**All-wheel-drive robotic lawn mower**

**Who it is for**
- Owners of sloping gardens up to 800 m² who don't want to bury a boundary wire.
- We sell it under our own name through garden dealers and have it made under contract. Dealers do repairs, with ordinary tools.

**What it must do**
- Mow 800 m² within a ten-hour day, returning to charge by itself.
- Run 2 hours on a charge at a mean draw of 55 W.
- Climb a 40 % slope on wet grass, with every wheel driven.
- Cross 40 mm steps at path edges.
- Turn on the spot without tearing the turf.
- Cut at any height from 25 to 50 mm, in steps of 10 mm or finer, set without tools.
- Mow close to the lawn's edge on at least one side.

**Limits**
- At most 600 mm long, 430 mm wide and 320 mm high.
- At most 14 kg, so that one person can carry it.

**Surroundings and safety**
- Lives outdoors from spring to autumn, and is hosed down: IP66.
- IEC 60335-2-107 for robotic mowers. It must stop when lifted, and have a stop control that works when struck anywhere on its top.

**What it must fit**
- Our existing dock for 21.6 V lithium-ion packs, which gives 25.2 V at 2.5 A.
- The dock's tongue is 80 mm wide and 20 mm high, and enters the nose. Its two contacts are 46 mm apart, 121 mm above the ground.

**Volume and price**
- 60,000 a year.
- At most €380 ex works, for a shop price near €1,000.

# The design

## What slope and step ask of the wheels

I allow 12.3 kg, which weighs 121 N. A 40 % slope pulls back with 45 N, and long grass adds about 11 N. I estimate the centre of mass 80 mm behind the front axle and 120 mm up. With a wheelbase of 292 mm, the tail then carries 27 % of the weight on the level and (80 + 0.4 × 120) / 292 = 44 % on the slope. The wheels press on the slope with 112 N. Front drive alone would need a friction of 56 / (0.56 × 112) = 0.89, too much for wet grass. With all wheels driven, 56 / 112 = 0.5 is enough.

Four driven wheels would do it, but cost a fourth drive and either scuff the turf or need two steered wheels. The price decides for three: two large wheels at the nose and one driven, steered roller under the tail. A fixed roller would be dragged sideways in a turn on the spot. Steered to 90 degrees, it rolls round the middle of the front axle.

The front wheels have a radius of 124 mm. They meet a 40 mm edge 47 degrees from the vertical; a radius of 80 mm would meet it at 60. Lifting the front over it takes 88 N × 0.091 m = 8 N m, shared by two wheels with a peak of 6 N m each.

## A cutter beside the centre line

Five blades sweep a circle of 180 mm. At 0.5 m/s and with a fifth of overlap, 800 m² takes 800 / (0.5 × 0.18 × 0.8) = 3.1 hours, or two charges.

A central disc would leave 102 mm uncut beside the mower. I put its axis 50 mm to the right, which leaves 52 mm. The shield, 97 mm in radius, then passes the right tyre with 9 mm to spare.

The blades swing on shoulder screws, so that they give way to a stone. The shield's rim reaches 5.5 mm below them. It is closed at the sides and a comb at front and back, where grass must pass.

## Drives that fit inside the wheels

The cutter's guide reaches to within 22 mm of the face that a wheel drive bolts to, just behind the axle. A gearmotor 100 mm long, lying inboard, would run into it. So the drive goes into the wheel: a 25 W brushless motor of 0.22 N m, a sun gear, three stepped planets and an inner ring gear that turns with the wheel. The ratio is 48/12 × 75/15 = 20, and 0.22 × 20 × 0.87 gives 3.8 N m.

Together the wheels push with 2 × 3.8 / 0.124 = 61 N, and the roller's 1 N m adds 23 N. That makes 84 N against the 56 N needed.

The tyre's middle lies 0.5 mm from the middle of the small outer bearing, so this bearing and its spigot carry nearly all of the wheel's load. The 65 mm bearing at the cup's mouth holds it against tilting. The fixed carrier is die-cast A380, which also draws heat from the stator. The ring cup is PBT-GF30, because nylon would swell in the wet and shift the mesh.

## A tail that steers and feels a lift

The roller is a bought 15 W geared hub motor in a die-cast fork. Turning it at a standstill on the slope takes about 0.8 × 49 N × 62 mm / 4 = 0.6 N m. The steering motor gives 0.6 × 3 × 0.9 = 1.6 N m through a 57 to 19 spur pair. Range is 90 degrees each way, with moulded stops 5 degrees beyond.

The stainless kingpin slides 5 mm in its gear. When the mower is lifted, the roller drops and a washer on the kingpin leaves two light sensors. This needs no extra moving shell. The kingpin is hollow, so the motor's lead runs down the steering axis.

## One turn for the cutting height

A motor for the height would add a drive, a driver and a sensor. The price rules it out, and a knob needs no tools either. It turns a six-start thread with a lead of 45 mm, so 320 degrees give 40 mm of travel, from 20 to 60 mm. The whole blade motor rides in a cup that two ears keep from turning.

So steep a thread doesn't hold itself. About 1.1 kg of cutter turns it back with 10.8 N × 45 / 2π = 77 N mm. A leaf spring in nine notches, 5 mm of height apart, holds it: about 5 N on a 42 degree edge, 25 mm out, gives 5 × 0.9 × 25 = 113 N mm. Jolts are to be tested.

## A dry box under a loose skin

Sealing the outer skin would mean a joint that climbs toward the tail and is broken by two wheel arches. Instead the rain may run under the skin. Inside stands a tub with a flat rim, closed by a lid, a silicone ring and 16 screws. Tub and lid are PP-GF30, light and cheap for their size. Shaft seals and O-rings close the hubs, steering and cutter, and a membrane vent evens out the pressure.

## Power, sight and stop

The dock's 25.2 V fits six cells in series. Two hours at 55 W need 110 Wh. Twelve 18650 cells of 2.55 Ah would give just that, 21.6 V × 5.1 Ah, with nothing for ageing or cold, and a third string would add six cells to price and weight. Twelve cells of 3.5 Ah cost more than the plain ones, but give 21.6 × 7 = 151 Wh in the same room. A charge takes 7 / 2.5 = 2.8 hours and a slower end.

Satellite positioning with corrections by the cellular network replaces the wire. The antenna lies high at the rear, and a 140 degree camera in the nose sees obstacles.

The stop key has two stems in guides 28 mm long. Struck at a corner, 34 mm from its middle, it would jam only in guides shorter than about 2 × 0.3 × 34 = 20 mm. Its magnet works two Hall switches through a closed floor.

## Shapes for 60,000 a year

- **Covers, tub, wheels, housings:** injection moulded, with draft and slides where a side needs openings. Shell and skirt are ASA for sunlight; the tyres are TPU, the front ones moulded over their wheels.
- **Carriers, end caps, fork:** die-cast, and machined only at seats, pads, slots, grooves and holes.
- **Bearing seats in ring cup, steering housing and steering gear:** moulded with narrow crush ribs, which saves machining each piece.
- **Steering pinion:** sintered. **Sun gear:** metal injection moulded, with its fine teeth and flatted bore in one shot.
- **Kingpin, rotor shaft, disc hub:** turned.
- **Blades, detent spring, battery strips, heat spreader and ground plane:** stamped.

Motors, bearings, shaft seals, camera and antennas are bought.

## Leads, assembly and service

Wheel leads enter the tub through the hub drives. The blade motor's lead hangs in a loop for its 40 mm of travel. Light leads have plugs with different numbers of poles, so none fits another's socket, except that the wifi and cellular antennas share one kind. So do the motors of wheels and roller, with eight poles, and the steering and charging leads, with four. Each of these leads needs a tag with its socket's name, printed on the board too; the model has neither yet. With a plug like theirs, the blade motor could be swapped for a wheel's and start the blades, so its plug has ten poles. The top's two leads plug into sealed sockets in the lid. If these were alike, a swap could cut off the stop key, so the keys' socket has six poles and the camera's four.

Hub drives, steering, cutter and pack are built aside. Pack, speaker and cutter go into the tub, then the main board, hub drives and tail. The lid closes the box; bumper, top, skirt and wheels follow.

The battery comes out from below. The shield covers 36 mm of its hatch from below, so disc, disc hub and shield come off first. That is workshop work, which I accept for the short wheelbase. The pack is live meanwhile, so a key pulled from outside must first cut it off; its sealed place has to be found.

## Check against the brief

The model that follows doesn't yet have the brakes, front lift sensor, battery key, lead tags and larger roller that I call for; these and the buyer's answers on steps and dock hold up its release.

- **Size:** met, 545 × 385 × 285 mm against 600 × 430 × 320.
- **Mass:** met, 12.3 kg against 14.
- **800 m² a day:** met by calculation, 3.1 hours of mowing and 2.8 of charging; of the ten, 4.1 are left for turns, trips to the dock and the charge's slow end.
- **Two hours at 55 W:** met by calculation, 151 Wh against 110, so ageing and cold may take 41 / 151 = 27 %.
- **40 % slope:** met in torque, 84 N against 56; grip on wet grass to be tested. Standing there without current is missed, for want of brakes.
- **40 mm steps:** missed at low settings. Coming down, a shield set for 20 mm stands only 14.5 + 40 × 91/292 = 27 mm high where the edge passes. From 35 mm upward it clears, at 35 by only 29.5 + 12.5 − 40 = 2 mm, which is to be tested on soft turf. Does the buyer accept that, or pay for a motor that lifts the cutter? The roller's climb is to be tested: at a friction of 0.7 the front wheels press it on with 0.7 × 81 = 57 N, and it lifts 0.7 × 57 = 40 N, which is just its load with the nose up. That leaves no margin: a larger roller has to be worked out.
- **Turning on the spot:** met in range, 90 degrees each way, and torque, 1.6 N m against 0.6; turf wear to be tested.
- **Cutting height:** met, 20 to 60 mm in 5 mm steps, against 25 to 50 in 10.
- **Edge:** met on the right, where 52 mm stay uncut.
- **Dock:** met in width, with contact plates 46 mm apart at 121 mm, in a port that is still 89 × 30 mm at its floor for a tongue of 80 × 20. If the tongue's contacts lie at its mid-height, only 133 − 131 = 2 mm stay above it: the buyer must say where they lie, or the port has to rise. Screw heads stand 2.4 mm above the plates, so the reach of the dock's contacts is to be tested.
- **Stop when lifted:** missed at the nose, to be tested at the tail. The roller drops only when the tail leaves the ground; if just the nose is raised, the inertial sensor must notice the tilt. Up to 292 × sin 21.8° = 108 mm at the axle on the level, and 292 × sin 43.6° = 201 mm facing down the slope, this looks like a climb, so the front wheels need their own lift sensor, whose mounting has to be worked out.
- **Stop control:** met by calculation, with guides of 28 mm against the 20 mm at which it would jam.
- **Repairs:** met for covers, lid, drives and boards, which screwdriver, hex keys and spanner release. The same tools release the battery, but safe work on it is missed until it has its key.
- **Wire-free guidance, return to the dock, IP66 and IEC 60335-2-107:** to be tested. Between screws the lid's seal may keep only 11 % of squeeze, by estimate; if water gets in there, the rim needs more screws or stiffer flanges.
- **Sunlight:** not shown for bumper, top panel, antenna cover, light ring, keypad, wheels and tyres; their PP, PC, PET, PA6 and TPU need UV-stable grades, still to be chosen.
- **Price:** not costed; quotes for 60,000 a year must show whether €380 is kept. Three drives, the hand knob and seats moulded to size serve it.
- **Weak spots:** the crush ribs grip by 0.04 mm, less than mouldings scatter, so they are cut to size after the first shots. That sets only their mean; the grip has to be measured over a series, and ribs that lose it redrawn. The light sensors' levels must be measured on the first boards. The wheels have no brake: stopped on a slope, the mower is held only by its motors' electrical braking and may creep. The drives need brakes that grip without current; their size, place and cost have to be worked out.

design.py (build123d, millimetres) builds the pieces and their assembly, and ends with product, the parts list, where each made piece names the folder of its shop programs. Its other words: bodies: what moves as one, the first standing still; joins: how the copies of a body hold; joints: a tree, each at 0 in the pose drawn; holds_by: the pair that keeps a setting, or hand, or load; lifted: off the floor for this move; stops: copies that meet at the end of a range; couples: gears, screws, belts and cables; rolls: how it runs on the floor; springs: their two ends; cables: drawn only; order: each copy with the way it comes from, and how far; show: about six seconds of the product at work; along: threaded on before the wire is fixed; bends: pressed aside as the other moves; yearly: how many are made in a year; spec: the ratings, loads, sizes and flows of such a product; drives: what moves each axis; tools: tool points with their payload. Part 1 of 5:

FILE: design.py
"""Three-wheel-drive robotic lawn mower. +y is forward and +x its right; the origin lies on the floor under the drive axle."""

import functools
import math

from build123d import *


# ---- Axes
WHEEL_R = 124
HUB_X = 116  # face of the tub that a hub drive bolts to
TAIL = (0, -292)
TAIL_R = 44
DIAL = (62, -45)
CUTTER = (50, -45)  # blade axis, clear of the right tyre
HEIGHT = 285
WALL = 3

# ---- Shell. A row for each station of the right half, from the tail round to the nose:
# foot (x, y, z), shoulder crease (x, y, z), edge of the top well (x, y, z), crown of the shoulder
SHELL_ROWS = [
    ((0, -367, 162), (0, -357, 211), (0, -322, 226), 2),
    ((45, -366, 162), (42, -356, 211), (32, -321, 226), 2),
    ((85, -359, 162), (79, -349, 211), (60, -317, 226), 2),
    ((115, -342, 161), (107, -333, 212), (82, -305, 227), 2),
    ((133, -314, 160), (123, -307, 213), (96, -283, 228), 2),
    ((146, -277, 158), (135, -273, 215), (105, -255, 230), 2),
    ((162, -225, 155), (150, -223, 219), (115, -210, 233), 2),
    ((177, -172, 152), (165, -171, 227), (123, -163, 236), 1),
    ((186, -125, 146), (175, -124, 238), (130, -118, 238), 1),
    ((190, -75, 135), (180, -73, 257), (135, -72, 240), 1),
    ((191, -20, 120), (182, -19, 269), (138, -25, 240), 3),
    ((191, 35, 105), (182, 34, 264), (135, 15, 238), 4),
    ((191, 85, 95), (182, 80, 240), (125, 45, 234), 6),
    ((188, 123, 90), (181, 116, 204), (112, 62, 231), 10),
    ((180, 147, 90), (175, 141, 175), (98, 72, 229), 11),
    ((162, 161, 90), (159, 156, 169), (83, 79, 228), 11),
    ((131, 170, 90), (129, 165, 170), (64, 83, 227), 11),
    ((70, 175, 90), (69, 170, 173), (35, 86, 226), 11),
    ((0, 177, 90), (0, 172, 174), (0, 87, 226), 11),
]
CREASE_BLEND = 5
NOSE_LINE, NOSE_LINE_W, NOSE_LINE_DEPTH = [(145, 0), (153, 122, 36), (100, 145, 150), (30, 152, 150)], 1.4, 0.6  # right half of the groove round the bonnet
NOSE_LINE_Z = 183  # it lies above this
WAIST = ((-129, 160), (-367, 171))  # (y, z) of the seam between shell and skirt
ARCH_R, ARCH_LEAN = 132, 4  # below the axle its edge leans out, in degrees
BUMPER_WINDOW = [(200, 100), (174, 100, 10), (141, 160, 10)]  # right half, (x, z)
WELL_Z = 221
WELL_WINDOW = [(70, -280, 20), (100, -140, 40), (112, 0, 20), (80, 50, 20)]  # right half
WELL_DRAIN, WELL_DRAIN_SIZE = (134, -25), (6, 14)  # right one
SHELL_SCREWS = [(124, -262), (138, -150), (130, 92)]  # right half
SHELL_FOOT_Z = 203
PANEL_SCREWS = [(40, -296), (102, -190), (121, -100), (104, 36)]  # right half

# ---- Skirt. Edges are (distance round from the tail's centre line, z)
HEM_Z = 53
SKIRT_WALL = 2.6
FIELD_DEPTH = 4
BAND_EDGE = [(0, 146), (120, 145, 900), (272, 134, 28), (303, 20), (380, 20)]
LIP_EDGE = [(0, 98), (35, 98, 6), (68, 72, 8), (218, 72, 2), (230, 20), (380, 20)]
LIP_PROUD = 1.5
HEM_NOTCH = [(56, 45), (33, 62, 5)]  # right half, (x, z)
GROOVES, GROOVE_W, GROOVE_TOP = (268, 247), 8, 75
LOCATING_RIBS = (60, 150, 235)
SHELF_Z = 71  # underside of the skirt's inner shelf
SKIRT_SCREWS, SKIRT_POST, SKIRT_POST_Z = [(92, -158), (92, -206)], (80, -285), 108  # right half

# ---- Bumper. Rows are (z, offset from the shell's foot)
BUMPER_ROWS = [(68, -22), (70, -5), (76, -0.8), (86, 0), (94, -4), (100, -4.6), (166, -10.2)]
BUMPER_BACK, BUMPER_DRAFT, BUMPER_TOP_DRAFT = 130, 1, 3.5
BUMPER_POST_X, BUMPER_POST_Y = 72, 132.2
BUMPER_RIBS, BUMPER_RIB_Y = (90, 146), 133  # their z, and their back edge
BUMPER_FOOT, TONGUE_W, TONGUE_Z, TONGUE_DRAFT = (80, 120), 22, 69.1, 0.55  # a tongue lies under each foot of the tub
PORT_W, PORT_H, PORT_Z, PORT_BACK, PORT_FACE, PORT_CHAMFER = 92, 33, 118, 147, 170, 3
PORT_SCREWS = [(9.5, 107), (-9.5, 107)]  # (x, z)
CONTACT_X, CONTACT_PITCH, CONTACT_RISE = 23, 28, 3

# ---- Top panel, dome and controls
PANEL_Z = 247
PANEL_WALL = 2.5
PANEL_TOP = [(0, -294), (28, -293), (54, -289), (74, -280), (87, -264), (96, -241), (106, -203), (114, -160), (120, -116), (124, -72),
             (124, -28), (119, 3), (108, 23), (96, 34), (84, 41), (71, 46), (55, 49), (30, 51), (0, 52)]
COVER_OUTLINE = [(0, -292), (78, -287, 36), (104, -215, 200), (116, -146, 4), (30, -146, 80), (-30, -117, 70), (-120, -117, 6), (-104, -215, 200), (-78, -287, 36)]
COVER_H = 4.5
COVER_SCREWS, COVER_FOOT_Z = [(60, -262), (-60, -262), (85, -168), (-90, -138)], 242
DOME_R, DOME_Z, DOME_EDGE_Z, DOME_TOP_R, DOME_TOP_Z = 96, 261, 268, 52, 282
RING_R, RING_Z = 93, 255
PLINTH_R, PLINTH_LEAN, PLINTH_FOOT_Z, PLINTH_GAP = RING_R + 1, 16, 229, 0.4  # the cone under the light ring, and its gap to the shell's shoulder
DOME_SCREW_R = 66
GUTTER_R, GUTTER_TOP, GUTTER_DRAIN_R = 40.6, 271.5, 32  # it catches the rain that runs in round the knob
RING_LED_R, RING_PLATE_T = 56.5, 2.5
RING_SEAL_R, RING_SEAL_CORD = 89.5, 1.8  # a ring of soft sponge cord under the light ring's rim
RING_GLAND_R, RING_GLAND_Z, RING_GLAND_H = 44, 5, 2.7  # O-ring 85 x 2 in its hub
DIAL_R, DIAL_Z = 48, 274.5
KNOB_R, KNOB_BAR = 35, 13
KNOB_FLANGE_DROP = 3  # under the dial
STOP, STOP_L, STOP_W, STOP_TOP, STOP_TRAVEL = (-78, -75), 58, 37, 261, 4
STOP_STEMS, STOP_STEM_D, STOP_GUIDE_FOOT, STOP_GUIDE_TOP = 34, 7.4, 226, 254
STOP_FLOOR, STOP_SPOUT_Z = 242, 230
STOP_DRAINS = [(STOP[0] + x, STOP[1] - 13) for x in (-22, 22)]  # behind the key board
KEYPAD, KEYPAD_W, KEYPAD_L = (-77, -18), 62, 62
KEYS = [(-96, 1), (-77, 1), (-58, 1)]
DISPLAY, DISPLAY_WINDOW = (-77, -28), (40, 13)
KEY_BOARD_Z = 235.7
KEY_BOARD_SCREWS = [(-104, -50), (-50, -50), (-104, -11), (-50, -11)]
KEY_BOX, KEY_BOX_SIZE, KEY_BOX_WALL = (-77.5, -27.5), (72, 78), 2.2  # the middle of the seal round the key board
KEY_BOX_Z, KEY_COVER_TOP, KEY_COVER_Z = 238, 236, 221.8  # foot of the panel's wall; rim and underside of the cover
KEY_COVER_SCREWS = [(KEY_BOX[0] + way * (KEY_BOX_SIZE[0] / 2 + 5.5), y) for way in (1, -1) for y in (-53, 0)]

# ---- Camera turret, a hump of the shell
TURRET_Z, TURRET_TOP_Z = 200, 245
TURRET_FOOT = [(32, 102, 8), (32, 154, 4)]  # right half, at TURRET_Z
TURRET_TOP = [(24.5, 133, 6), (24.5, 151, 4)]
TURRET_EDGE, TURRET_BLEND = 4.5, 9  # how far its top's round and the fairing into the bonnet reach
LENS_Z, LENS_W, LENS_H = 224, 38, 15
LENS_FRAME = [(27, 207, 3), (21.5, 240, 3)]  # right half of the bevel round the window, (x, z)

# ---- Drive wheel; z runs outward from the tub's face
TYRE_IN, TYRE_OUT, TREAD_R, FACE_R, RIM_R = 40, 72, 115, 94, 111
LUGS = 24
STAR = [(47, -16), (83, -7), (83, 8)]  # one point of the relief, (radius, angle)
FACE_Z, STAR_Z, WHEEL_SEAT_Z = 71, 61, 65
CAP_R, CAP_Z, CAP_TOP = 27, 70, 76.5
BOSS_R, BOSS_TOP_R = 40, 25.5  # the slope that rises from the relief's floor to the cap
WHEEL_SCREW_R, WHEEL_PILOT_D, WHEEL_PILOT_Z = 15, 9, 68

# ---- Tail roller
TAIL_W, TAIL_DRUM_R, TAIL_TREAD_R, TAIL_LUGS = 62, 34, 40, 8
TAIL_GRIP = 0.3  # by which the tyre is stretched on the drum

# ---- Fittings of the covers
BOARD_T = 1.6
KEYPAD_T = 0.2
ARCH_X = 169
SHELF_OPENING = [(40, -350, 20), (67, -325, 20), (67, -232, 6), (84, -226, 6), (84, -146, 6), (166, -146, 6), (166, -60)]
CAMERA_SCREWS, CAMERA_Z, CAMERA_FOOT_T = [(12, 121), (-12, 121)], 210, 2
CAMERA_LEAD, WIRE_HOLE = (0, 134), 8
WINDOW_Y, WINDOW_LEDGE = 149, 1.8
CONTACT_SCREWS = [(side * CONTACT_X + way * CONTACT_PITCH / 2, PORT_Z + CONTACT_RISE) for side in (1, -1) for way in (1, -1)]
STOP_STEM_SPOTS = [(STOP[0] + way * STOP_STEMS / 2, STOP[1]) for way in (1, -1)]
STOP_MAGNET, STOP_MAGNET_Z, STOP_MAGNET_D, STOP_MAGNET_H = (0, 11.5), STOP_FLOOR + STOP_TRAVEL + 0.3, 8, 4
STOP_WIRE, STOP_SPRING_D, STOP_SPRING_L = 0.9, 15, STOP_TOP - 2.2 - STOP_FLOOR
RING_BOARD_SCREW_R, RING_LEAD, RING_LEAD_HOLE, RING_LEAD_Z = 49, (-51, 0), 10, 244  # the ring's plug passes the hole
TOP_LEAD_D, TOP_LEAD_Z, NOTCH_W = 3.5, 229.5, 8  # two leads leave the key board's cover by notches in its rim
KNOB_HUB_D, STEM_D, STEM_FLAT = 21.4, 17, 7.2
HEIGHT_STEPS, HEIGHT_TURN, HEIGHT_TRAVEL = 9, 320, 40
CAP_BARB = [(CAP_R - 4, CAP_Z + 1.8), (CAP_R - 2.45, CAP_Z + 1.8), (CAP_R - 2.45, CAP_Z + 2.4), (CAP_R - 4, CAP_Z + 4)]
CAP_BARB_WINDOW = [(CAP_R - 3.6, STAR_Z), (CAP_R - 1.6, STAR_Z), (CAP_R - 2.2, CAP_Z + 1.8), (CAP_R - 3.6, CAP_Z + 1.8)]

# ---- Tub and lid
TUB_RIM = [(62, -342, 30), (107, -270, 60), (107, 133, 22)]  # right half
RIM_Z, CASE_WALL, CASE_CORNER = 176, 3.5, 5.2
FLOOR_Z, BAY_FLOOR_Z, TAIL_FLOOR_Z = 81.5, 90, 117.5  # undersides of the floor's three steps
BAY_STEP_Y, TAIL_STEP_Y = -103, -226
TUB_SIDE = [(200, FLOOR_Z), (200, 250), (-400, 250), (-400, TAIL_FLOOR_Z), (TAIL_STEP_Y, TAIL_FLOOR_Z, 2), (TAIL_STEP_Y + 1, BAY_FLOOR_Z, 6), (BAY_STEP_Y, BAY_FLOOR_Z, 2), (BAY_STEP_Y + 0.4, FLOOR_Z, 6)]
SEAL_GROOVE_W, SEAL_GROOVE_H, FLANGE = 5.4, 4, 7.4
LID_SCREWS = [(36, -352.5), (94, -310.7), (117.5, -210), (117.5, -133), (117.5, -66), (117.5, 66), (74, 143.5), (25, 143.5)]  # right half; closer at the nose, where the lid is low
TUB_GATE = (LID_SCREWS[3][0] + 3, LID_SCREWS[3][1])
FLOOR_RIBS, FLOOR_RIB_H = ((-86, -43, 0, 43, 86), (-7.5, 42, 80, 118)), 7  # their x and their y
SIDE_RIBS, LID_RIBS = (-250, -190, -170, -110, -88, 88, 108), (-224, -110, 5, 52)
LID_SIDE = [(-400, 150), (200, 150), (200, 187), (94, 187, 8), (75, 213, 8), (-400, 213)]
LID_TOP_Z, LID_NOSE_Z = 213, 187
ANTENNA_LEAD, VENT, FITTING_HOLE = (-24, -100), (-50, 30), 12.2
KEY_SOCKET, CAMERA_SOCKET, ELBOW_H, ELBOW_L = (24, 28), (-48, 108), 18, 22  # the leads of the top plug into the lid from above
WIFI, WIFI_SIZE, CELLULAR, CELLULAR_SIZE, RADIO_T, RADIO_EAR = (50, -128), (50, 10), (-54, -252), (80, 15), 0.8, 4  # two antennas that hang under the roof, level with the computer
RADIO_SCREWS = [(x + way * (size[0] / 2 - RADIO_EAR), y) for (x, y), size in ((WIFI, WIFI_SIZE), (CELLULAR, CELLULAR_SIZE)) for way in (1, -1)]
LID_ROOF_Z = LID_TOP_Z - CASE_WALL
SPEAKER, SPEAKER_R, SPEAKER_EAR, SPEAKER_Z = (-52, -62), 20, 25, FLOOR_Z + CASE_WALL + 1.5  # it stands on an O-ring 36 x 2
SPEAKER_LOOP = [(-85, y, z) for y, z in ((-106, 115), (-200, 115), (-200, 160))]  # its lead's slack lies beside the battery bay, so that the lid can be lifted
MAIN_BOARD, MAIN_BOARD_SIZE, MAIN_BOARD_Z = (0, 80), (184, 88), 97
MAIN_BOARD_SCREWS = [(x, MAIN_BOARD[1] + y) for x in (-86, 0, 86) for y in (-38, 38)]
COMPUTER, COMPUTER_SIZE, COMPUTER_Z = (-52, -160), (84, 70), 200
COMPUTER_SCREWS = [(COMPUTER[0] + x, COMPUTER[1] + y) for x in (-37, 37) for y in (-30, 30)]
SPREADER_SIZE, SPREADER_T, SPREADER_Z = (44, 96), 1.52, 194
SPREADER_SCREWS = [(COMPUTER[0] + x, COMPUTER[1] + y) for x in (-14, 14) for y in (-42, 42)]
ANTENNA, GROUND_PLANE, GROUND_PLANE_T, ANTENNA_Z = (10, -205), 100, 0.76, 223
ANTENNA_SCREWS = [(ANTENNA[0] + x, ANTENNA[1] + y) for x in (-42, 42) for y in (-42, 42)]
CONTACT_T, CONTACT_TAG_Z, NOSE_LEADS, NOSE_WALL_Y = 0.76, PORT_Z - 9.5, [(60, 134), (-60, 134)], 128.8
CONTACT_PLATE, CONTACT_TAG, CONTACT_BEND = (36, 18), (4.8, 10), 2 * CONTACT_T  # the tag is a flat tab 4.8 x 0.8 to DIN 46244
CONTACT_HOLE, RECEPTACLE_Y, RECEPTACLE_FLAG = 3.2, PORT_BACK - 6.7, 8.5
# Plugs: (size, place on the board); sizes are those of the mated pairs
POLES = {"signal": 6, "angle": 5, "computer": 7, "camera": 4, "speaker": 2, "ring": 3}  # JST PH; each lead has its own number, so that none fits another's socket
PLUG_SIZES = {"motor": (15.6, 7.4, 17), "blade": (18.6, 7.4, 17), "battery": (13.8, 9.6, 24), "power": (9.6, 7.4, 17), **{kind: (2 * poles + 2, 4.6, 9) for kind, poles in POLES.items()}}
MAIN_PLUGS = {"left": ("motor", (-66, 47)), "tail": ("motor", (-24, 47)), "blade": ("blade", (20, 47)), "right": ("motor", (64, 47)), "battery": ("battery", (-80, 101)), "charge": ("power", (-62, 112)),
              "steering": ("power", (80, 100)), "angle": ("angle", (65, 119)), "keys": ("signal", (44, 119)), "computer": ("computer", (-19, 119))}
COMPUTER_PLUGS = {"computer": (33, 11), "camera": (-33, 14), "speaker": (-33, -12)}
JACKS, ANGLE_PLUG_SPOT = {"satellite": (30, 24), "wifi": (-7, -25), "cellular": (22, -29)}, (28.5, 0)
KEY_PLUGS = {"signal": (-77, -42), "ring": (-77, -12)}

# ---- Battery: 6S2P of 18650 cells
BAY, BAY_SIZE, BAY_ROOF_Z = (0, -163), (128, 80), 146.5
PACK_SIZE, PACK_CORNER, PACK_H, PACK_SEAM, PACK_WALL = (121, 73), 5, 53, 40, 2
CELL_D, CELL_L, CELL_PITCH, STRIP_T = 18.4, 65, 19, 0.3
CELL_COLUMNS = [(k - 2.5) * CELL_PITCH for k in range(6)]
CELL_LAYERS = [PACK_WALL + 0.6 + CELL_D / 2, PACK_WALL + 0.6 + CELL_D * 1.5]
BMS_SIZE, BMS_Z, BMS_SCREWS = (96, 38), 44, [(-42, 0), (42, 0)]
PACK_PLUG, PACK_PLUG_W, PACK_PLUG_TOP, PACK_PADS = (22, 10), 12, 63, [(-46, 0), (46, 0)]
BMS_OUTPUTS = [(PACK_PLUG[0] + x, PACK_PLUG[1] + 3) for x in (3, -3)]  # plus and minus
SOCKET, SOCKET_EARS, ROOF_BOSS_Z = (BAY[0] + PACK_PLUG[0], BAY[1] + PACK_PLUG[1]), [(0, -14), (0, 14)], 157
CLIPS, CLIP_R, CLIP_T, CLIP_EYE = [(0, -190), (0, -136), (-26, -163)], 4.2, 1.2, -9  # two for the leads from the tail, the third for its motor's coupling
COUPLING_L, CLIP_Z = 44, ROOF_BOSS_Z + CLIP_T + CLIP_R
BMS_TAPS = [(-32, -13), (-39.5, 15.5), (-19, -15.5), (0, 15.5), (19, -15.5), (39.5, 15.5), (32, -13)]  # pads from the pack's minus to its plus
STRAP_SCREWS = [(x, BAY[1]) for x in (-69.5, 69.5)]
STRAP_T, GASKET_T = 1.21, 3
HATCH_SCREWS = [(x, BAY[1] + y) for x in (-70, 0, 70) for y in (-52.5, 52.5)]
HATCH_SIZE, HATCH_RIM, HATCH_H = (166, 114), (155, 91), 9

# ---- Hub drive, with z outward from the tub's face
MODULE, SUN_TEETH, PLANET_TEETH, PINION_TEETH, RING_TEETH, SHIFT = 0.7, 12, 48, 15, 75, 0.3
PLANET_R = MODULE * (SUN_TEETH + PLANET_TEETH) / 2
HUB_SCREWS = [(x, y) for x in (-50, 50) for y in (-27, 27)]
CAN_R, CAN_BACK, CAN_FRONT, CARRIER_FLANGE = 32.9, -19, 32, 4
STATOR_R, STATOR_BACK, STATOR_FRONT = 30, -14, 16
HUB_SEAL_R, BIG_BORE_R, BIG_OUT_R, BIG_BEARING_Z, BIG_BEARING_W = 35, 32.5, 42.5, 14.5, 10  # seal 70 x 85 x 8, bearing 6813
SLEEVE_T, SLEEVE_W = 0.3, 9  # the hard track of the seal
FRONT_BEARING_Z, REAR_BEARING_Z, BASE_BEARING_Z = 23, -19, 54  # bearings 688
GEAR_Z, PINION_Z, PLATE_Z, PLATE_T, POST_R = 33, 38, 48.5, 4, 21.3
PINION_END, TOOTH_LEAD, TIMING_R, TIMING_D = PLATE_Z - 0.3, 0.6, 9, 2
PLANET_BEARING, PLANET_BUSH = (4, 8, 3), (4, 5.5, 6)  # bore, outside and width; the bearing is an MR84
PLANET_PIN_D, PLANET_PIN_L, PLANET_PIN_SEAT = 3.99, 29.8, 3.97  # a needle roller: tight in the carrier, while the planet's bearing slips onto it
PLANET_NECK_Z = GEAR_Z + PLANET_BEARING[2] + 0.4
HUB_O_RING_Z, WAVE_GAP = -6, 1
LAND = 3  # how far a core pin stays straight before its draft begins
FIT, PLASTIC_FIT = 0.004, 0.04  # on the radius: a bearing on a k5 journal or in an N7 seat, and a bearing in plastic
RELIEF = 0.5  # from a bearing to the moulded wall that carries its crush ribs
SHAFT_D, JOURNAL_D, SEAT_R, SUN_BORE, SUN_FLAT, CAST_STOCK = 11, 8 + 2 * FIT, 8 - FIT, 3.5, 1.3, 0.5
RETAINER_SCREW_R, END_CAP_LEAD, CUP_RING_R = 48.4, (6, 19), 44
GROOVE_15 = 2, 1.15  # width and depth of a face groove for a cord of 1.5

# ---- Tail steering, about the steering axis
FORK_IN, FORK_OUT, CROWN_Z, CROWN_T, AXLE_FLATS = 34, 40, 104, 5, 8
KINGPIN_FLANGE_R, KINGPIN_SCREW_R, KINGPIN_BORE, KINGPIN_TOP = 17, 13.2, 9, 189
STEER_SEAL_Z, LOWER_BEARING_Z, UPPER_BEARING_Z, DECK_Z = 122.5, 135, 161, 168
KINGPIN_D, KINGPIN_SEAL, KINGPIN_BEARING = 15, (22, 34.3, 7), (20, 32, 7)  # bore, outside and width; the bearings are 6804
STEER_TUBE_D, GLAND_D, GLAND_Z, GLAND_H, COLLAR_TOP = 37.8, 41, 125, 2.7, 130  # O-ring 37.5 x 2 between the housing and the tub's collar
STEER_MODULE, STEER_TEETH, STEER_PINION_TEETH, STEER_GEAR_Z, STEER_FLAT = 1, 57, 19, 174, 6.3
GEAR_HUB_TOP, GEAR_FLAT_Z, ANGLE_MAGNET = 177.5, 157.5, (30, 40, 8)
TAIL_DROP, FLAG = 5, (15, 28, 2.5)  # lifted, the roller drops, and takes the flag away from two light sensors
FLAG_Z = GEAR_HUB_TOP + TAIL_DROP + 1
STEER_MOTOR = (0, STEER_MODULE * (STEER_TEETH + STEER_PINION_TEETH) / 2)
STEER_SHAFT_D, STEER_SHAFT_FLAT = 6, 2.5
STEER_MOTOR_SCREWS = [(x, STEER_MOTOR[1]) for x in (-11, 11)]
DECK_SCREWS = [(34, -24), (30, 46), (-30, 46), (-34, -24)]
ANGLE_BOARD_SCREWS, ANGLE_BOARD_Z = [(37, -8), (37, 8)], 189.3  # its light sensors hang above the lugs of the kingpin's clip
ANGLE_SENSOR_R = ANGLE_MAGNET[1] / 2 + 0.5  # just outside the magnet's rim, where the field is about as strong at every angle
STEER_RANGE, STEER_STOP = 90, 20  # degrees: the range each way, and the width of a stop
AXLE_WASHER_T, AXLE_END, TAIL_LEAD_Z, LEG_HOLE, LEG_HOLE_Z = 2.5, 52, 99, 10, 96
GUARD_T, GUARD_ENDS, GUARD_W, GUARD_CHANNEL, GUARD_DEPTH = 0.76, (-5.5, 29), 28, 8, 7.6
FORK_FOOT, FORK_PAD, FORK_SLOT, SLOT_LEAD, SPIGOT_D = TAIL_R - 12, TAIL_R + 13, TAIL_R + 5, 1, 14

# ---- Cutter at its top setting, about the blade axis
BLADE_Z, BLADE_L, BLADE_W, BLADE_T, BLADE_EYE, BLADE_PIVOT_R, BLADES = 60, 35, 18, 0.61, 9, 63.6, 5
DISC_R, DISC_Z, DISC_HUB_Z, DISC_SCREW_R = 76, 61.2, 67, 11.3
SHIELD_R, SHIELD_T, SHIELD_RIM_Z = 97, 2.5, BLADE_Z - 5.5
COMB_SLOTS, COMB_PITCH, COMB_GAP, COMB_TOP = 15, 8, 9, 65  # at the front and at the back; grass passes, a finger doesn't
CUP_R, CUP_Z, CUP_FLOOR, CUP_TOP, CUP_EAR = 37.5, 78, 3.4, 176, 41
BLADE_MOTOR_R, BLADE_MOTOR_L, BLADE_MOTOR_SCREW_R, BLADE_LEAD_Z, BLADE_LEAD_WINDOW = 28.5, 50, 22, 148, (11, 18)  # the motor's plug passes the window
GUIDE_Z, GUIDE_FOOT_Z, GUIDE_NECK_Z, GUIDE_TOP, GUIDE_R, GUIDE_PLAY = 94, 97, 135, 196, 41.1, 0.25
GUIDE_SCREWS = [(x, y) for x in (-37.5, 37.5) for y in (-37.5, 37.5)]
GUIDE_HEAD = [(28, -46, 6), (47, 0, 40), (28, 46, 6), (-28, 46, 6), (-47, 0, 40), (-28, -46, 6)]
GUIDE_COVER_SCREWS = [(x, y) for x in (-23, 23) for y in (-40.5, 40.5)]
SPINDLE = (DIAL[0] - CUTTER[0], DIAL[1] - CUTTER[1])
THREAD_ROOT, THREAD_CREST, STARTS, NUT_Z = 19.8, 22, 6, 185
LEAD, SPINDLE_LOW = 360 * HEIGHT_TRAVEL / HEIGHT_TURN, NUT_Z - HEIGHT_TRAVEL - 8
INDEX_R, INDEX_Z, DETENT_R, KNOB_STOP = 30, 202.5, 25, (360 - HEIGHT_TURN) / 2
NOTCH_R, NOTCH_DEPTH, LEAF_PRELOAD, MOTOR_RING_R = 3.9, 1, 0.6, 26
LEAF_T, LEAF_W, LEAF_Z, LEAF_SCREW, LEAF_PIN, LEAF_BEND = 0.76, 10, 205.5, 29, 36, 3.1
STEM_SEAL_Z, STEM_TOP = 214, 262
NUT_R, NUT_LUG, BLADE_BEVEL = CUP_R - 0.6, 40, 20  # the nut stays clear of the guide, in which only the cup runs
LEAF_TAIL, LEAF_TOE = LEAF_PIN + 4, 5
LEAF_DROP = LEAF_Z - (INDEX_Z - NOTCH_DEPTH - LEAF_PRELOAD) + (LEAF_BEND + LEAF_T) * (math.sqrt(2) - 1)
LEAF_HOLES = [(3.2, (0, LEAF_SCREW)), (2.5, (0, LEAF_PIN))]
BLADE_HOLE = 5.8

# ---- Outlines of the small boards
KEY_BOARD = [(-109, -64, 2), (-45, -64, 2), (-45, 9, 2), (-109, 9, 2)]
RING_BOARD = [(61.5 * math.cos(a), 61.5 * math.sin(a), 6) for a in (math.radians(15 + 30 * k) for k in range(12))]
ANGLE_BOARD = [(8.5, -13, 2), (42, -13, 2), (42, 13, 2), (8.5, 13, 2)]


# ---- Sketches and features that many pieces share
SIDE = Plane.YZ  # sketches in (y, z), along +x
FRONT = Plane.XZ  # sketches in (x, z), along -y
CUT = Mode.SUBTRACT


def polar(r, degrees, about=(0, 0)):
    return (about[0] + r * math.cos(math.radians(degrees)), about[1] + r * math.sin(math.radians(degrees)))


def circle_of(r, count, start=0, about=(0, 0)):
    return [polar(r, start + 360 * k / count, about) for k in range(count)]


def at(about, spots):
    return [(about[0] + x, about[1] + y) for x, y in spots]


def seen_from(about, spots):
    return at((-about[0], -about[1]), spots)


def both(half):
    """The right half's corners or places, followed by the left half's."""
    return [*half, *((-p[0], *p[1:]) for p in reversed(half) if p[0])]


def oblong(w, h, r=0, about=(0, 0)):
    return [(about[0] + i * w / 2, about[1] + j * h / 2, r) for i, j in ((1, -1), (1, 1), (-1, 1), (-1, -1))]


def edges_of(corners, closed=True):
    """Lines and arcs through corners (x, y) or (x, y, radius)."""
    spots, n, runs = [Vector(c[0], c[1]) for c in corners], len(corners), []
    for k, c in enumerate(corners):
        p, r = spots[k], c[2] if len(c) > 2 and (closed or 0 < k < n - 1) else 0
        if not r:
            runs.append([p])
            continue
        a, b = (spots[k - 1] - p).normalized(), (spots[(k + 1) % n] - p).normalized()
        half = math.acos(a.dot(b)) / 2
        runs.append([p + a * (r / math.tan(half)), p + (a + b).normalized() * (r / math.sin(half) - r), p + b * (r / math.tan(half))])
    edges = []
    for k, run in enumerate(runs):
        edges += [Edge.make_three_point_arc(*run)] if len(run) > 1 else []
        edges += [Edge.make_line(run[-1], runs[(k + 1) % n][0])] if closed or k < n - 1 else []
    return edges


def inset(corners, by):
    """The outline moved inward all round."""
    spots, n, out = [Vector(c[0], c[1]) for c in corners], len(corners), []
    turn = math.copysign(1, sum(spots[k - 1].cross(spots[k]).Z for k in range(n)))
    for k, c in enumerate(corners):
        a, b = (spots[k] - spots[k - 1]).normalized(), (spots[(k + 1) % n] - spots[k]).normalized()
        p = spots[k] + Vector(-a.Y - b.Y, a.X + b.X) * (turn * by / (1 + a.dot(b)))
        out.append((p.X, p.Y, max(c[2] - by * turn * math.copysign(1, a.cross(b).Z), 0.3) if len(c) > 2 and c[2] else 0))
    return out


def sketch(corners, z=0, on=Plane.XY):
    face = Face(Wire(edges_of(corners)))
    return (face if face.normal_at().Z > 0 else -face).moved(on.offset(z).location)


def drafted(corners, z0, z1, draft=1, on=Plane.XY):
    """Two sketches to loft: the outline at z0, and at z1 what the draft leaves of it."""
    return [sketch(corners, z0, on), sketch(inset(corners, abs(z1 - z0) * math.tan(math.radians(draft))), z1, on)]


def profile(corners, about=(0, 0)):
    """A sketch in (radius, z), to revolve about an upright axis."""
    return sketch([(about[0] + c[0], *c[1:]) for c in corners], -about[1], FRONT)


def upright(about):
    return Axis((*about, 0), (0, 0, 1))


def bosses(spots, d, root, tip, draft=1, on=Plane.XY, mode=Mode.ADD):
    """Round bosses, d across at the tip and wider at the root."""
    wide = d / 2 + abs(tip - root) * math.tan(math.radians(draft))
    places = [Plane(on.from_local_coords((*s, root)), x_dir=on.x_dir, z_dir=on.z_dir * math.copysign(1, tip - root)) for s in spots]
    add([Solid.make_cone(wide, d / 2, abs(tip - root), p) if draft else Solid.make_cylinder(d / 2, abs(tip - root), p) for p in places], mode=mode)


def holes(spots, d, mouth, floor, draft=0, on=Plane.XY):
    """Holes, d across at the floor and wider at the mouth."""
    bosses(spots, d, mouth, floor, draft, on, CUT)


def lead_in(spots, d, mouth, way, on=Plane.XY):
    """A cone of 20 degrees, by which an O-ring enters a bore; way is the sign of the bore's direction."""
    holes(spots, d, mouth, mouth + 2.2 * way, 20, on)


def rib(a, b, root, tip, t=2.2):
    """A drafted rib from a to b in plan."""
    outline = oblong(math.dist(a, b), t)
    place = Pos((a[0] + b[0]) / 2, (a[1] + b[1]) / 2) * Rot(0, 0, math.degrees(math.atan2(b[1] - a[1], b[0] - a[0])))
    return Solid.make_loft([f.outer_wire() for f in drafted(outline, root, tip)], True).moved(place)


def dish(corners, rim, floor, r, draft=1):
    """A drafted pot from its rim to its floor, which it meets in a radius."""
    way, lean = math.copysign(1, rim - floor), math.tan(math.radians(draft))
    ring_at = lambda z, by=0: inset(corners, abs(rim - z) * lean + by)
    wire = lambda spec: sketch(ring_at(*spec), spec[0]).outer_wire()
    bend = [(floor + way * r * (1 - math.sin(a)), r * (1 - math.cos(a))) for a in (0, math.pi / 4, math.pi / 2)]
    return hull([(rim,), bend[0]], bend, through=wire)


def face_groove(r, z, way, about=(0, 0)):
    """For an O-ring of 1.5 cord, from radius r outward; way is +1 where it is sunk upward."""
    width, depth = GROOVE_15
    revolve(profile([(r, z), (r + width, z), (r + width, z + way * depth), (r, z + way * depth)], about), upright(about), mode=CUT)


def pattern(shape, count, start=0):
    return [shape.rotate(Axis.Z, start + 360 * k / count) for k in range(count)]


def crush_ribs(crest, mouth, end, count, width):
    """Narrow straight ribs in a drafted bore, with a lead-in at the mouth. Their crests make the fit, and the toolmaker cuts them to size last."""
    root, angle = crest + RELIEF + 0.3, math.degrees(width / crest)
    side = [(root, mouth), (crest + 0.35, mouth), (crest, mouth + math.copysign(0.8, end - mouth)), (crest, end), (root, end)]
    return pattern(Solid.revolve(profile(side), angle, Axis.Z), count, -angle / 2)


def flat(t, outline, round_holes=(), windows=()):
    with BuildPart() as blank:
        extrude(sketch(outline), t)
        for d, spot in round_holes:
            holes([spot], d, t, 0)
        for window in windows:
            extrude(sketch(window), t, mode=CUT)
    return blank.part


def drilled(d, spots, about=(0, 0)):
    return [(d, spot) for spot in seen_from(about, spots)]


# ---- Flat pieces: thickness, outline, round holes and windows
KEYPAD_BLANK = KEYPAD_T, oblong(KEYPAD_W, KEYPAD_L, 5)
SPREADER_BLANK = SPREADER_T, oblong(*SPREADER_SIZE, 3), drilled(3.4, SPREADER_SCREWS, COMPUTER)
GROUND_PLANE_BLANK = GROUND_PLANE_T, oblong(GROUND_PLANE, GROUND_PLANE, 3), drilled(3.4, ANTENNA_SCREWS, ANTENNA)
BRIDGE_STRIP_BLANK = STRIP_T, oblong(CELL_PITCH + 10, CELL_D + 10, 3), [], [oblong(CELL_PITCH - 10, CELL_D - 10, 2)]
END_STRIP_BLANK = STRIP_T, oblong(10, CELL_D + 17, 2, (0, 3.5)), drilled(2.5, [(0, 0)])
PACK_PAD_BLANK = 5, oblong(16, 56, 3)
STRAP_BLANK = STRAP_T, oblong(148, 22, 3), drilled(3.4, STRAP_SCREWS, BAY)
GASKET_BLANK = GASKET_T, inset(oblong(*HATCH_RIM, 6), -2.5), [], [inset(oblong(*HATCH_RIM, 6), 2.5)]
KEY_SEAL = oblong(*KEY_BOX_SIZE, 4, KEY_BOX)
KEY_WALL_X = KEY_BOX[0] + KEY_BOX_SIZE[0] / 2 - 0.1
KEY_GASKET_BLANK = GASKET_T, inset(KEY_SEAL, -2), [], [inset(KEY_SEAL, 2)]
MAIN_BOARD_BLANK = BOARD_T, oblong(*MAIN_BOARD_SIZE, 3), drilled(3.2, MAIN_BOARD_SCREWS, MAIN_BOARD)
COMPUTER_BOARD_BLANK = BOARD_T, oblong(*COMPUTER_SIZE, 3), drilled(3.2, COMPUTER_SCREWS, COMPUTER)
PROTECTION_BOARD_BLANK = BOARD_T, oblong(*BMS_SIZE, 3), drilled(2.7, BMS_SCREWS) + drilled(1.75, [(x, -y) for x, y in (BMS_TAPS[0], BMS_TAPS[-1], *BMS_OUTPUTS)])
KEY_BOARD_BLANK = BOARD_T, KEY_BOARD, drilled(3.2, KEY_BOARD_SCREWS)
RING_BOARD_BLANK = BOARD_T, RING_BOARD, [*drilled(3.2, circle_of(RING_BOARD_SCREW_R, 3, 90)), (2 * GUTTER_R + 6, (0, 0))]
ANGLE_BOARD_BLANK = BOARD_T, ANGLE_BOARD, drilled(3.2, ANGLE_BOARD_SCREWS)


def waist_z(y):
    (y0, z0), (y1, z1) = WAIST
    return z0 + (z1 - z0) * (y - y0) / (y1 - y0)


SKIRT_SIDE = [(-420, HEM_Z), (-100, HEM_Z), (-100, waist_z(-100)), (-420, waist_z(-420))]


# ---- The skin's sculpted bodies
def half_ring(points):
    steps = [Vector(points[1].X, 0, 0), Vector(-points[-2].X, 0, 0)]
    return Edge.make_spline(points, steps, parameters=list(range(len(points))), scale=False)


def ring(points):
    """A closed curve through the right half's stations and their mirror images."""
    return Wire([half_ring(points), half_ring([Vector(-p.X, p.Y, p.Z) for p in reversed(points)])])


def outward(rings, k, i):
    """The unit normal of the skin at station i of ring k."""
    row, flip = rings[k], lambda p: Vector(-p.X, p.Y, p.Z)
    along = (row[i + 1] if i + 1 < len(row) else flip(row[i - 1])) - (row[i - 1] if i else flip(row[1]))
    up = sum(((rings[j + 1][i] - rings[j][i]).normalized() for j in (k - 1, k) if 0 <= j < len(rings) - 1), Vector())
    return along.cross(up).normalized()


def sunk(rings, depth):
    return [[p - outward(rings, k, i) * depth for i, p in enumerate(row)] for k, row in enumerate(rings)]


def level(points, z=None, out=0):
    """A ring moved outward in plan, and set level at z if that is given."""
    plan = [[Vector(p.X, p.Y, h) for p in points] for h in (0, 1)]
    return [Vector(p.X, p.Y, p.Z if z is None else z) + outward(plan, 0, i) * out for i, p in enumerate(points)]


def hull(*bands, through=ring):
    """The solid inside bands that are each lofted through two or three rings; the first and the last ring are level."""
    faces = [f for band in bands for f in Shell.make_loft([through(r) for r in band]).faces()]
    body = Solid(Shell([*faces, Face(through(bands[0][0])), Face(through(bands[-1][-1]))]))
    return body.fix() if body.volume < 0 else body


FOOT, CREASE, WELL_EDGE = ([Vector(*row[k]) for row in SHELL_ROWS] for k in range(3))


def shell_rings(depth):
    """From the foot up to the edge of the well, so far under the shell's outer face."""
    rings = [FOOT, CREASE, WELL_EDGE]
    side = [(a + b) / 2 + outward(rings[:2], 0, i) * 0.6 for i, (a, b) in enumerate(zip(FOOT, CREASE))]
    top = [(a + b) / 2 + outward(rings[1:], 0, i) * SHELL_ROWS[i][3] for i, (a, b) in enumerate(zip(CREASE, WELL_EDGE))]
    below = [c + (s - c).normalized() * CREASE_BLEND for c, s in zip(CREASE, side)]
    above = [c + (t + (t - (c + e) / 2) * 0.8 - c).normalized() * CREASE_BLEND for c, t, e in zip(CREASE, top, WELL_EDGE)]
    blend = [(a + b) / 4 + c / 2 for a, b, c in zip(below, above, CREASE)]
    r = sunk([FOOT, side, below, blend, above, top, WELL_EDGE], depth)
    return [*r[:6], [p - Vector(0, 0, 0.3 * depth) for p in level(r[6], out=depth)]]


@functools.cache
def shell_body(depth=0):
    """All that lies more than depth under the shell's outer face."""
    r = shell_rings(depth)
    return hull([level(r[0], 40, 2), r[0]], r[0:3], r[2:5], r[4:7], [r[6], level(r[6], WELL_Z - depth, -0.6)])


def plinth_cone(out, foot, top):
    """The plinth's cone, grown outward, between two heights."""
    r = lambda z: PLINTH_R + out + (RING_Z - z) * math.tan(math.radians(PLINTH_LEAN))
    return Solid.make_cone(r(foot), r(top), top - foot, Plane((*DIAL, foot)))


def under_plinth(gap, out):
    """Where the plinth reaches over the shell's right shoulder: all that lies less than gap above it, and the panel's wall there."""
    r = shell_rings(0)
    inner = level(r[6], out=-6)
    shoulder = hull([level(r[4], 150), r[4]], r[4:7], [r[6], inner], [inner, level(inner, 200)])
    return shoulder.moved(Location((0, 0, gap))) & plinth_cone(out, WELL_Z - 2, RING_Z + 3)


def turret_ring(runs):
    return Wire([Edge.make_spline(run, parameters=list(range(len(run)))) for run in runs])


@functools.cache
def turret_body():
    """Flat sides between a rounded top and a fairing, whose foot dips into the bonnet."""
    stations = lambda half, z: [[e.position_at(k / 4) + Vector(0, 0, z) for k in range(5)] for e in edges_of(both(half))]
    bonnet = lambda p, way: min((hit for hit, _ in shell_body().find_intersection_points(Axis(p, way))), key=lambda hit: (hit - p).length)

    def ruling(low, top, out):
        way = (low - top).normalized()
        foot = bonnet(top, way)
        toe = foot + (bonnet(foot + out * TURRET_BLEND + Vector(0, 0, 20), (0, 0, -1)) - foot).normalized() * TURRET_BLEND
        toe, knee = bonnet(toe + Vector(0, 0, 20), (0, 0, -1)) - Vector(0, 0, 0.6), foot - way * TURRET_BLEND
        neck, crown = top + way * TURRET_EDGE, top - out * (TURRET_EDGE - 1)
        return Vector(toe.X, toe.Y, 170), toe, (toe + knee) / 4 + foot / 2, knee, neck, (neck + crown) / 4 + top / 2, crown

    ways = [[e.tangent_at(k / 4).cross(Vector(0, 0, 1)) for k in range(5)] for e in edges_of(both(TURRET_FOOT))]
    rulings = [[ruling(*station) for station in zip(*run)] for run in zip(stations(TURRET_FOOT, TURRET_Z), stations(TURRET_TOP, TURRET_TOP_Z), ways)]
    r = [[[station[k] for station in run] for run in rulings] for k in range(7)]
    return hull(r[0:2], r[1:4], r[3:5], r[4:7], through=turret_ring)


def turret_room(depth):
    """Its front wall steps in, to stand behind the window."""
    def section(z, front=None):
        f = (z - TURRET_Z) / (TURRET_TOP_Z - TURRET_Z)
        (x, back, r0), (_, face, r1) = ([a + (b - a) * f for a, b in zip(low, top)] for low, top in zip(TURRET_FOOT, TURRET_TOP))
        ledge = face - (face - front) * depth / WALL if front else face - depth
        return sketch(both([(x - depth, back + 1.2 * depth, r0 - depth / 2), (x - depth, ledge, r1 - depth / 2)]), z).outer_wire()

    behind = WINDOW_Y - WINDOW_LEDGE
    return Solid.make_loft([section(NOSE_LINE_Z), section(LENS_FRAME[0][1] - 2), section(LENS_Z - LENS_H / 2 - 1, behind + 0.4), section(TURRET_TOP_Z - depth, behind - 0.1)], True)


@functools.cache
def skirt_plan():
    return half_ring(level(FOOT, 0, -0.5))


def on_skirt(s, z, out, side=1):
    """The point s round from the tail's centre line, at height z and so far out from the band's face."""
    plan = skirt_plan()
    p, t = plan.position_at(max(s, 0) / plan.length), plan.tangent_at(max(s, 0) / plan.length)
    return Vector(side * (p.X + t.Y * out), p.Y - t.X * out, z)

def skirt_ring(edge, out, z=None, lean=0):
    """An edge laid round both sides of the skirt and closed across the front; lean widens it upward."""
    runs = [[e.position_at(k / n) for k in range(n + 1)] for e, n in zip(edges_of(edge, False), (10, 6, 10, 6, 10, 6, 10, 6, 10))]
    put = lambda p, side: on_skirt(p.X, p.Y if z is None else z, out + lean * ((p.Y if z is None else z) - 120), side)
    edges = [Edge.make_spline([put(p, side) for p in run[::side]], parameters=list(range(len(run)))) for side in (-1, 1) for run in runs[::side]]
    return Wire([*edges, Edge.make_line(put(runs[-1][-1], 1), put(runs[-1][-1], -1))])


def raised(edge, by):
    """An edge of the skirt moved square to itself, up and forward."""
    moved = inset([*edge, (edge[-1][0], -50), (0, -50)], -by)[: len(edge)]
    return [(0, moved[0][1]), *moved[1:-1], (edge[-1][0], moved[-1][1])]


def skirt_body(edge, above, below, slope, lean=0):
    """A body that stands out by above over the edge and by below under it, with a chamfer of that height between."""
    upper, lower = (edge, raised(edge, -slope)) if above > below else (raised(edge, slope), edge)
    return Solid.make_loft([skirt_ring(lower, below, 5, lean), skirt_ring(lower, below, None, lean), skirt_ring(upper, above, None, lean), skirt_ring(upper, above, 200, lean)], ruled=True)


def shelf_prism(rise, grow=0):
    """All under the skirt's shelf, which climbs over the tail roller."""
    hump = [(230, 0), (230, SHELF_Z), (65, SHELF_Z), (33, LIP_EDGE[0][1] - SKIRT_WALL)]
    return Solid.extrude(sketch(inset(both(hump), -rise), 60 - grow, FRONT), (0, -340 - grow, 0))


def bumper_lean(y, draft):
    """Floor and top edge close in toward the nose."""
    return math.tan(math.radians(draft)) * (y - PORT_BACK - 8)


@functools.cache
def bumper_body(depth=0):
    rows = [(z + depth * (1, 0.8, 0.2, 0, 0, 0, 2)[k], out - depth * (0, 0.8, 1, 1.05, 1.05, 1, 1)[k]) for k, (z, out) in enumerate(BUMPER_ROWS)]
    r = [level(FOOT, z, out) for z, out in rows]
    for k, draft in ((0, BUMPER_DRAFT), (-1, -BUMPER_TOP_DRAFT)):
        r[k] = [p + Vector(0, 0, bumper_lean(p.Y, draft)) for p in r[k]]
    return hull(r[0:2], r[1:4], r[3:5], r[4:6], r[5:7])


@functools.cache
def panel_body(depth=0):
    top, edge = [Vector(x, y, PANEL_Z) for x, y in PANEL_TOP], level(WELL_EDGE, out=-1.5)
    flank = [(a + b) / 2 + outward([edge, top], 0, i) * 1.6 for i, (a, b) in enumerate(zip(edge, top))]
    r = sunk([edge, flank, top], depth)
    edge = [p - Vector(0, 0, 0.4 * depth) for p in level(edge, out=-depth)]
    top = level(top, PANEL_Z - depth, -0.35 * depth)
    return hull([level(WELL_EDGE, WELL_Z - depth, -1 - depth * 0.95), edge], [edge, r[1], top])


# ---- Covers, the large ones drawn where they sit on the mower
def shell_openings():
    """Waist, wheel arches and the bumper's window."""
    ends = [polar(ARCH_R, a, (0, WHEEL_R)) for a in (ARCH_LEAN, 90, 180 - ARCH_LEAN)]
    foot = ends[0][0] + (ends[0][1] - 40) * math.tan(math.radians(ARCH_LEAN))
    arch = Face(Wire([Edge.make_three_point_arc(*ends), *edges_of([ends[2], (-foot, 40), (foot, 40), ends[0]], False)]))
    return [Solid.extrude(sketch([(-420, 0), (120, 0), (120, 130), (0, 130), (0, waist_z(0)), (-420, waist_z(-420))], -250, SIDE), (500, 0, 0)),
            *(Solid.extrude(arch.moved(SIDE.offset(ARCH_X * side).location), (80 * side, 0, 0)) for side in (1, -1)),
            Solid.extrude(sketch(both([(250, 0), (250, BUMPER_WINDOW[0][1]), *BUMPER_WINDOW[1:]]), -90, FRONT), (0, 120, 0))]


def lens_frame():
    """The outer edge of the window's bevel, just ahead of the turret's face."""
    y = lambda z: TURRET_FOOT[1][1] + 0.2 + (TURRET_TOP[1][1] - TURRET_FOOT[1][1]) * (z - TURRET_Z) / (TURRET_TOP_Z - TURRET_Z)
    return sketch(both(LENS_FRAME), 0, Plane((0, y(0), 0), x_dir=(1, 0, 0), z_dir=(0, -1, y(1) - y(0))))


def window_opening():
    """The opening, the rebate for the glass and the bevelled frame."""
    rebate = oblong(LENS_W + 0.3, LENS_H + 0.3, 2.15, (0, LENS_Z))
    sections = [*drafted(rebate, -WINDOW_Y, -WINDOW_Y - 1, -3, FRONT), lens_frame()]
    return [Solid.extrude(sketch(oblong(LENS_W - 4, LENS_H - 3, 2, (0, LENS_Z)), -WINDOW_Y, FRONT), (0, -WINDOW_LEDGE - 0.5, 0)), Solid.make_loft([f.outer_wire() for f in sections], True)]


@functools.cache
def make_shell():
    outer, inner = (inset(both(NOSE_LINE), way * NOSE_LINE_W / 2) for way in (-1, 1))
    with BuildPart() as shell:
        add(shell_body())
        add(Solid.extrude(sketch([*outer, *inner[::-1]], NOSE_LINE_Z), (0, 0, 90)) - shell_body(NOSE_LINE_DEPTH), mode=CUT)
        add(turret_body())
        add(shell_body(WALL), mode=CUT)
        add(turret_room(WALL), mode=CUT)
        add(window_opening(), mode=CUT)
        for spot in CAMERA_SCREWS:
            add(Solid.make_cone(3, 3.5, 30, Plane((*spot, CAMERA_Z))) & turret_room(WALL / 2))
        holes(CAMERA_SCREWS, 2.15, CAMERA_Z, CAMERA_Z + 11, 0.8)
        # The well's floor, with its drains
        extrude(sketch(both(WELL_WINDOW), WELL_Z - 5), 7, mode=CUT)
        for spot in both([WELL_DRAIN]):
            extrude(sketch(oblong(*WELL_DRAIN_SIZE, 2, spot), WELL_Z - 5), 6, mode=CUT)
        holes(both(PANEL_SCREWS), 4, WELL_Z + 1, WELL_Z - 4)
        # Bosses on the lid's posts
        for spot in both(SHELL_SCREWS):
            add(Solid.make_cone(4, 4.6, 50, Plane((*spot, SHELL_FOOT_Z))) & shell_body(WALL / 2))
            add(Solid.make_cone(1.6, 1.1, 50, Plane((*spot, SHELL_FOOT_Z))) & shell_body(WALL - 0.3), mode=CUT)
        for opening in shell_openings():
            add(opening, mode=CUT)
    return shell.part


@functools.cache
def make_skirt():
    lean, t = math.tan(math.radians(0.6)), SKIRT_WALL
    upper_room = coved(skirt_body(raised(BAND_EDGE, 1.2), -t - 0.4, -FIELD_DEPTH - t - 0.2, 4, lean) - shelf_prism(t), t)
    with BuildPart() as lower_room:
        add(skirt_wedge(-FIELD_DEPTH - 3.2, [(-400, 0), (-60, 0), (-60, 110), (-400, 110)]))
        add(skirt_wedge(LIP_PROUD - t - 0.2, [(-400, 0), (-238, 0), (-260, 110), (-400, 110)]))
        add(skirt_wedge(-FIELD_DEPTH - 0.4, [(-400, 0), (-234.5, 0), (-256.5, 110), (-400, 110)]))
        add(skirt_wedge(-t - 0.2, [(-182, 0), (-60, 0), (-60, 110), (-177, 110)]))
    with BuildPart() as skirt:
        add(skirt_body(BAND_EDGE, 0, -FIELD_DEPTH, 4))
        add(skirt_body(LIP_EDGE, -FIELD_DEPTH - 2, LIP_PROUD, 6))
        extrude(sketch(SKIRT_SIDE, -250, SIDE), 500, mode=Mode.INTERSECT)
        add(upper_room, mode=CUT)
        add(lower_room.part, mode=CUT)
        loft(drafted(both(SHELF_OPENING), 110, 45, 0.6), ruled=True, mode=CUT)
        add(skirt_openings(), mode=CUT)
        for s in GROOVES:
            for side in (1, -1):
                wall = skirt_face(s, side)
                groove = [(side * a, z, r) for a, z, r in ((6 + GROOVE_W / 2, 45, 0), (GROOVE_W / 2, GROOVE_TOP, 2), (-GROOVE_W / 2, GROOVE_TOP, 2), (6 - GROOVE_W / 2, 45, 0))]
                loft([sketch(inset(groove, -0.6), 1, wall), sketch(inset(groove, 1.3), -2, wall)], ruled=True, mode=CUT)
        # Ribs that stand inside the shell's rim
        for s in LOCATING_RIBS:
            for side in (1, -1):
                wall, top = skirt_face(s, side), waist_z(on_skirt(s, 0, 0).Y)
                across = Plane(wall.origin, x_dir=wall.z_dir, z_dir=wall.z_dir.cross(Vector(0, 0, 1)))
                fin = [(-2.2, 140), (-1.4, 140), (2.6, 148), (2.6, top - 0.5), (-0.1, top - 0.5), (-0.8, top + 4), (-1.9, top + 4)]
                extrude(sketch(fin, -1, across), 2)
        # Screws into the tub
        holes(both(SKIRT_SCREWS), 4.4, SHELF_Z - 1, SHELF_Z + 4)
        bosses(both([SKIRT_POST]), 14, SHELF_Z + 1, SKIRT_POST_Z)
        holes(both([SKIRT_POST]), 9, SHELF_Z, SKIRT_POST_Z - t, 1)
        holes(both([SKIRT_POST]), 4.4, SKIRT_POST_Z - 4, SKIRT_POST_Z)
    return skirt.part


def skirt_openings():
    """The wheel arches, and the notch in the hem behind the roller."""
    return [Solid.make_cylinder(ARCH_R, 520, Plane((-260, 0, WHEEL_R), z_dir=(1, 0, 0))), Solid.extrude(sketch(both(HEM_NOTCH), 340, FRONT), (0, -90, 0))]


def skirt_wedge(out, window):
    """The room under the shelf, within a side outline; it widens downward."""
    room = hull([level(FOOT, 40, out - 0.2), level(FOOT, 110, out - 1.2)])
    return coved(room & Solid.extrude(sketch(window, -250, SIDE), (500, 0, 0)) & shelf_prism(0), 0)


def coved(room, rise):
    """A room of the skirt, with a radius where its wall meets the shelf."""
    room, shelf = room.solid(), shelf_prism(rise).shell()
    curves = [e for e in room.edges() if e.geom_type != GeomType.LINE and e.position_at(0.5).Z > SHELF_Z - 0.1]
    return room.fillet(SKIRT_WALL / 2, [e for e in curves if shelf.distance_to(e.position_at(0.5)) < 0.01])


def skirt_face(s, side):
    """The plane that touches the skirt's sunk field, s round from the tail's centre line."""
    p = on_skirt(s, 0, -FIELD_DEPTH, side)
    out = on_skirt(s, 0, 1 - FIELD_DEPTH, side) - p
    return Plane(p, x_dir=Vector(0, 0, 1).cross(out), z_dir=out)


def port_chamfer():
    """On a plane that leans back with the bumper's face."""
    (z0, out0), (z1, out1) = BUMPER_ROWS[-2:]
    face, port = Plane((0, PORT_FACE, PORT_Z), x_dir=(-1, 0, 0), z_dir=(0, z1 - z0, out0 - out1)), oblong(PORT_W, PORT_H, 4)
    return Solid.make_loft([sketch(inset(port, -PORT_CHAMFER - out), out, face).outer_wire() for out in (-PORT_CHAMFER - 1, PORT_CHAMFER)], True)


def tongue_face(way):
    """Height of a tongue's upper (+1) or lower (-1) face at its screw."""
    return TONGUE_Z + way * (WALL / 2 - (BUMPER_BACK - BUMPER_FOOT[1]) * math.tan(math.radians(TONGUE_DRAFT)))


@functools.cache
def make_bumper():
    port = oblong(PORT_W, PORT_H, 4, (0, PORT_Z))
    with BuildPart() as bumper:
        add(bumper_body())
        add(bumper_body(WALL), mode=CUT)
        extrude(sketch(oblong(420, 200, 0, (0, 100)), -BUMPER_BACK, FRONT), -80, mode=Mode.INTERSECT)
        # Two ribs from end to end make it a beam
        for z in BUMPER_RIBS:
            add(Solid.make_loft([f.outer_wire() for f in drafted(oblong(420, 1.2, 0, (0, z)), -BUMPER_RIB_Y, -180, -0.55, FRONT)], True) & bumper_body(WALL / 2))
        # Charging port
        tunnel = Solid.make_loft([f.outer_wire() for f in drafted(inset(port, -WALL - 0.3), -180, WALL - PORT_BACK, 3, FRONT)], True)
        add(tunnel & bumper_body(WALL / 2))
        loft(drafted(inset(port, -0.3), -180, -PORT_BACK, 3, FRONT), ruled=True, mode=CUT)
        add(port_chamfer(), mode=CUT)
        for x in (BUMPER_POST_X, -BUMPER_POST_X):  # posts that bear on the tub
            add(Solid.make_cone(5, 5.9, 50, Plane((x, BUMPER_POST_Y, PORT_Z), z_dir=(0, 1, 0))) & bumper_body(WALL / 2))
        holes([(x, PORT_Z) for x in (BUMPER_POST_X, -BUMPER_POST_X)], 5.6, -BUMPER_POST_Y, -BUMPER_POST_Y - 31, 1, FRONT)
        # It is screwed to the tub in the port, and by two tongues from below
        holes(PORT_SCREWS, 4.4, -PORT_BACK, 4 - PORT_BACK, on=FRONT)
        for x, y in both([BUMPER_FOOT]):
            loft(drafted(oblong(TONGUE_W, WALL, 0, (x, TONGUE_Z)), -BUMPER_BACK, 8 - y, TONGUE_DRAFT, FRONT), ruled=True)
        holes(both([BUMPER_FOOT]), 4.4, TONGUE_Z - WALL, TONGUE_Z + WALL)
        # Bosses for the contacts, and ways for their tags
        bosses(CONTACT_SCREWS, 6.2, 1 - PORT_BACK, 11.5 - PORT_BACK, on=FRONT)
        holes(CONTACT_SCREWS, 2.1, -PORT_BACK, 9.6 - PORT_BACK, 0.6, FRONT)
        for x in (CONTACT_X, -CONTACT_X):
            extrude(sketch(oblong(8, 5, 1, (x, CONTACT_TAG_Z)), -PORT_BACK, FRONT), 4, mode=CUT)
    return bumper.part
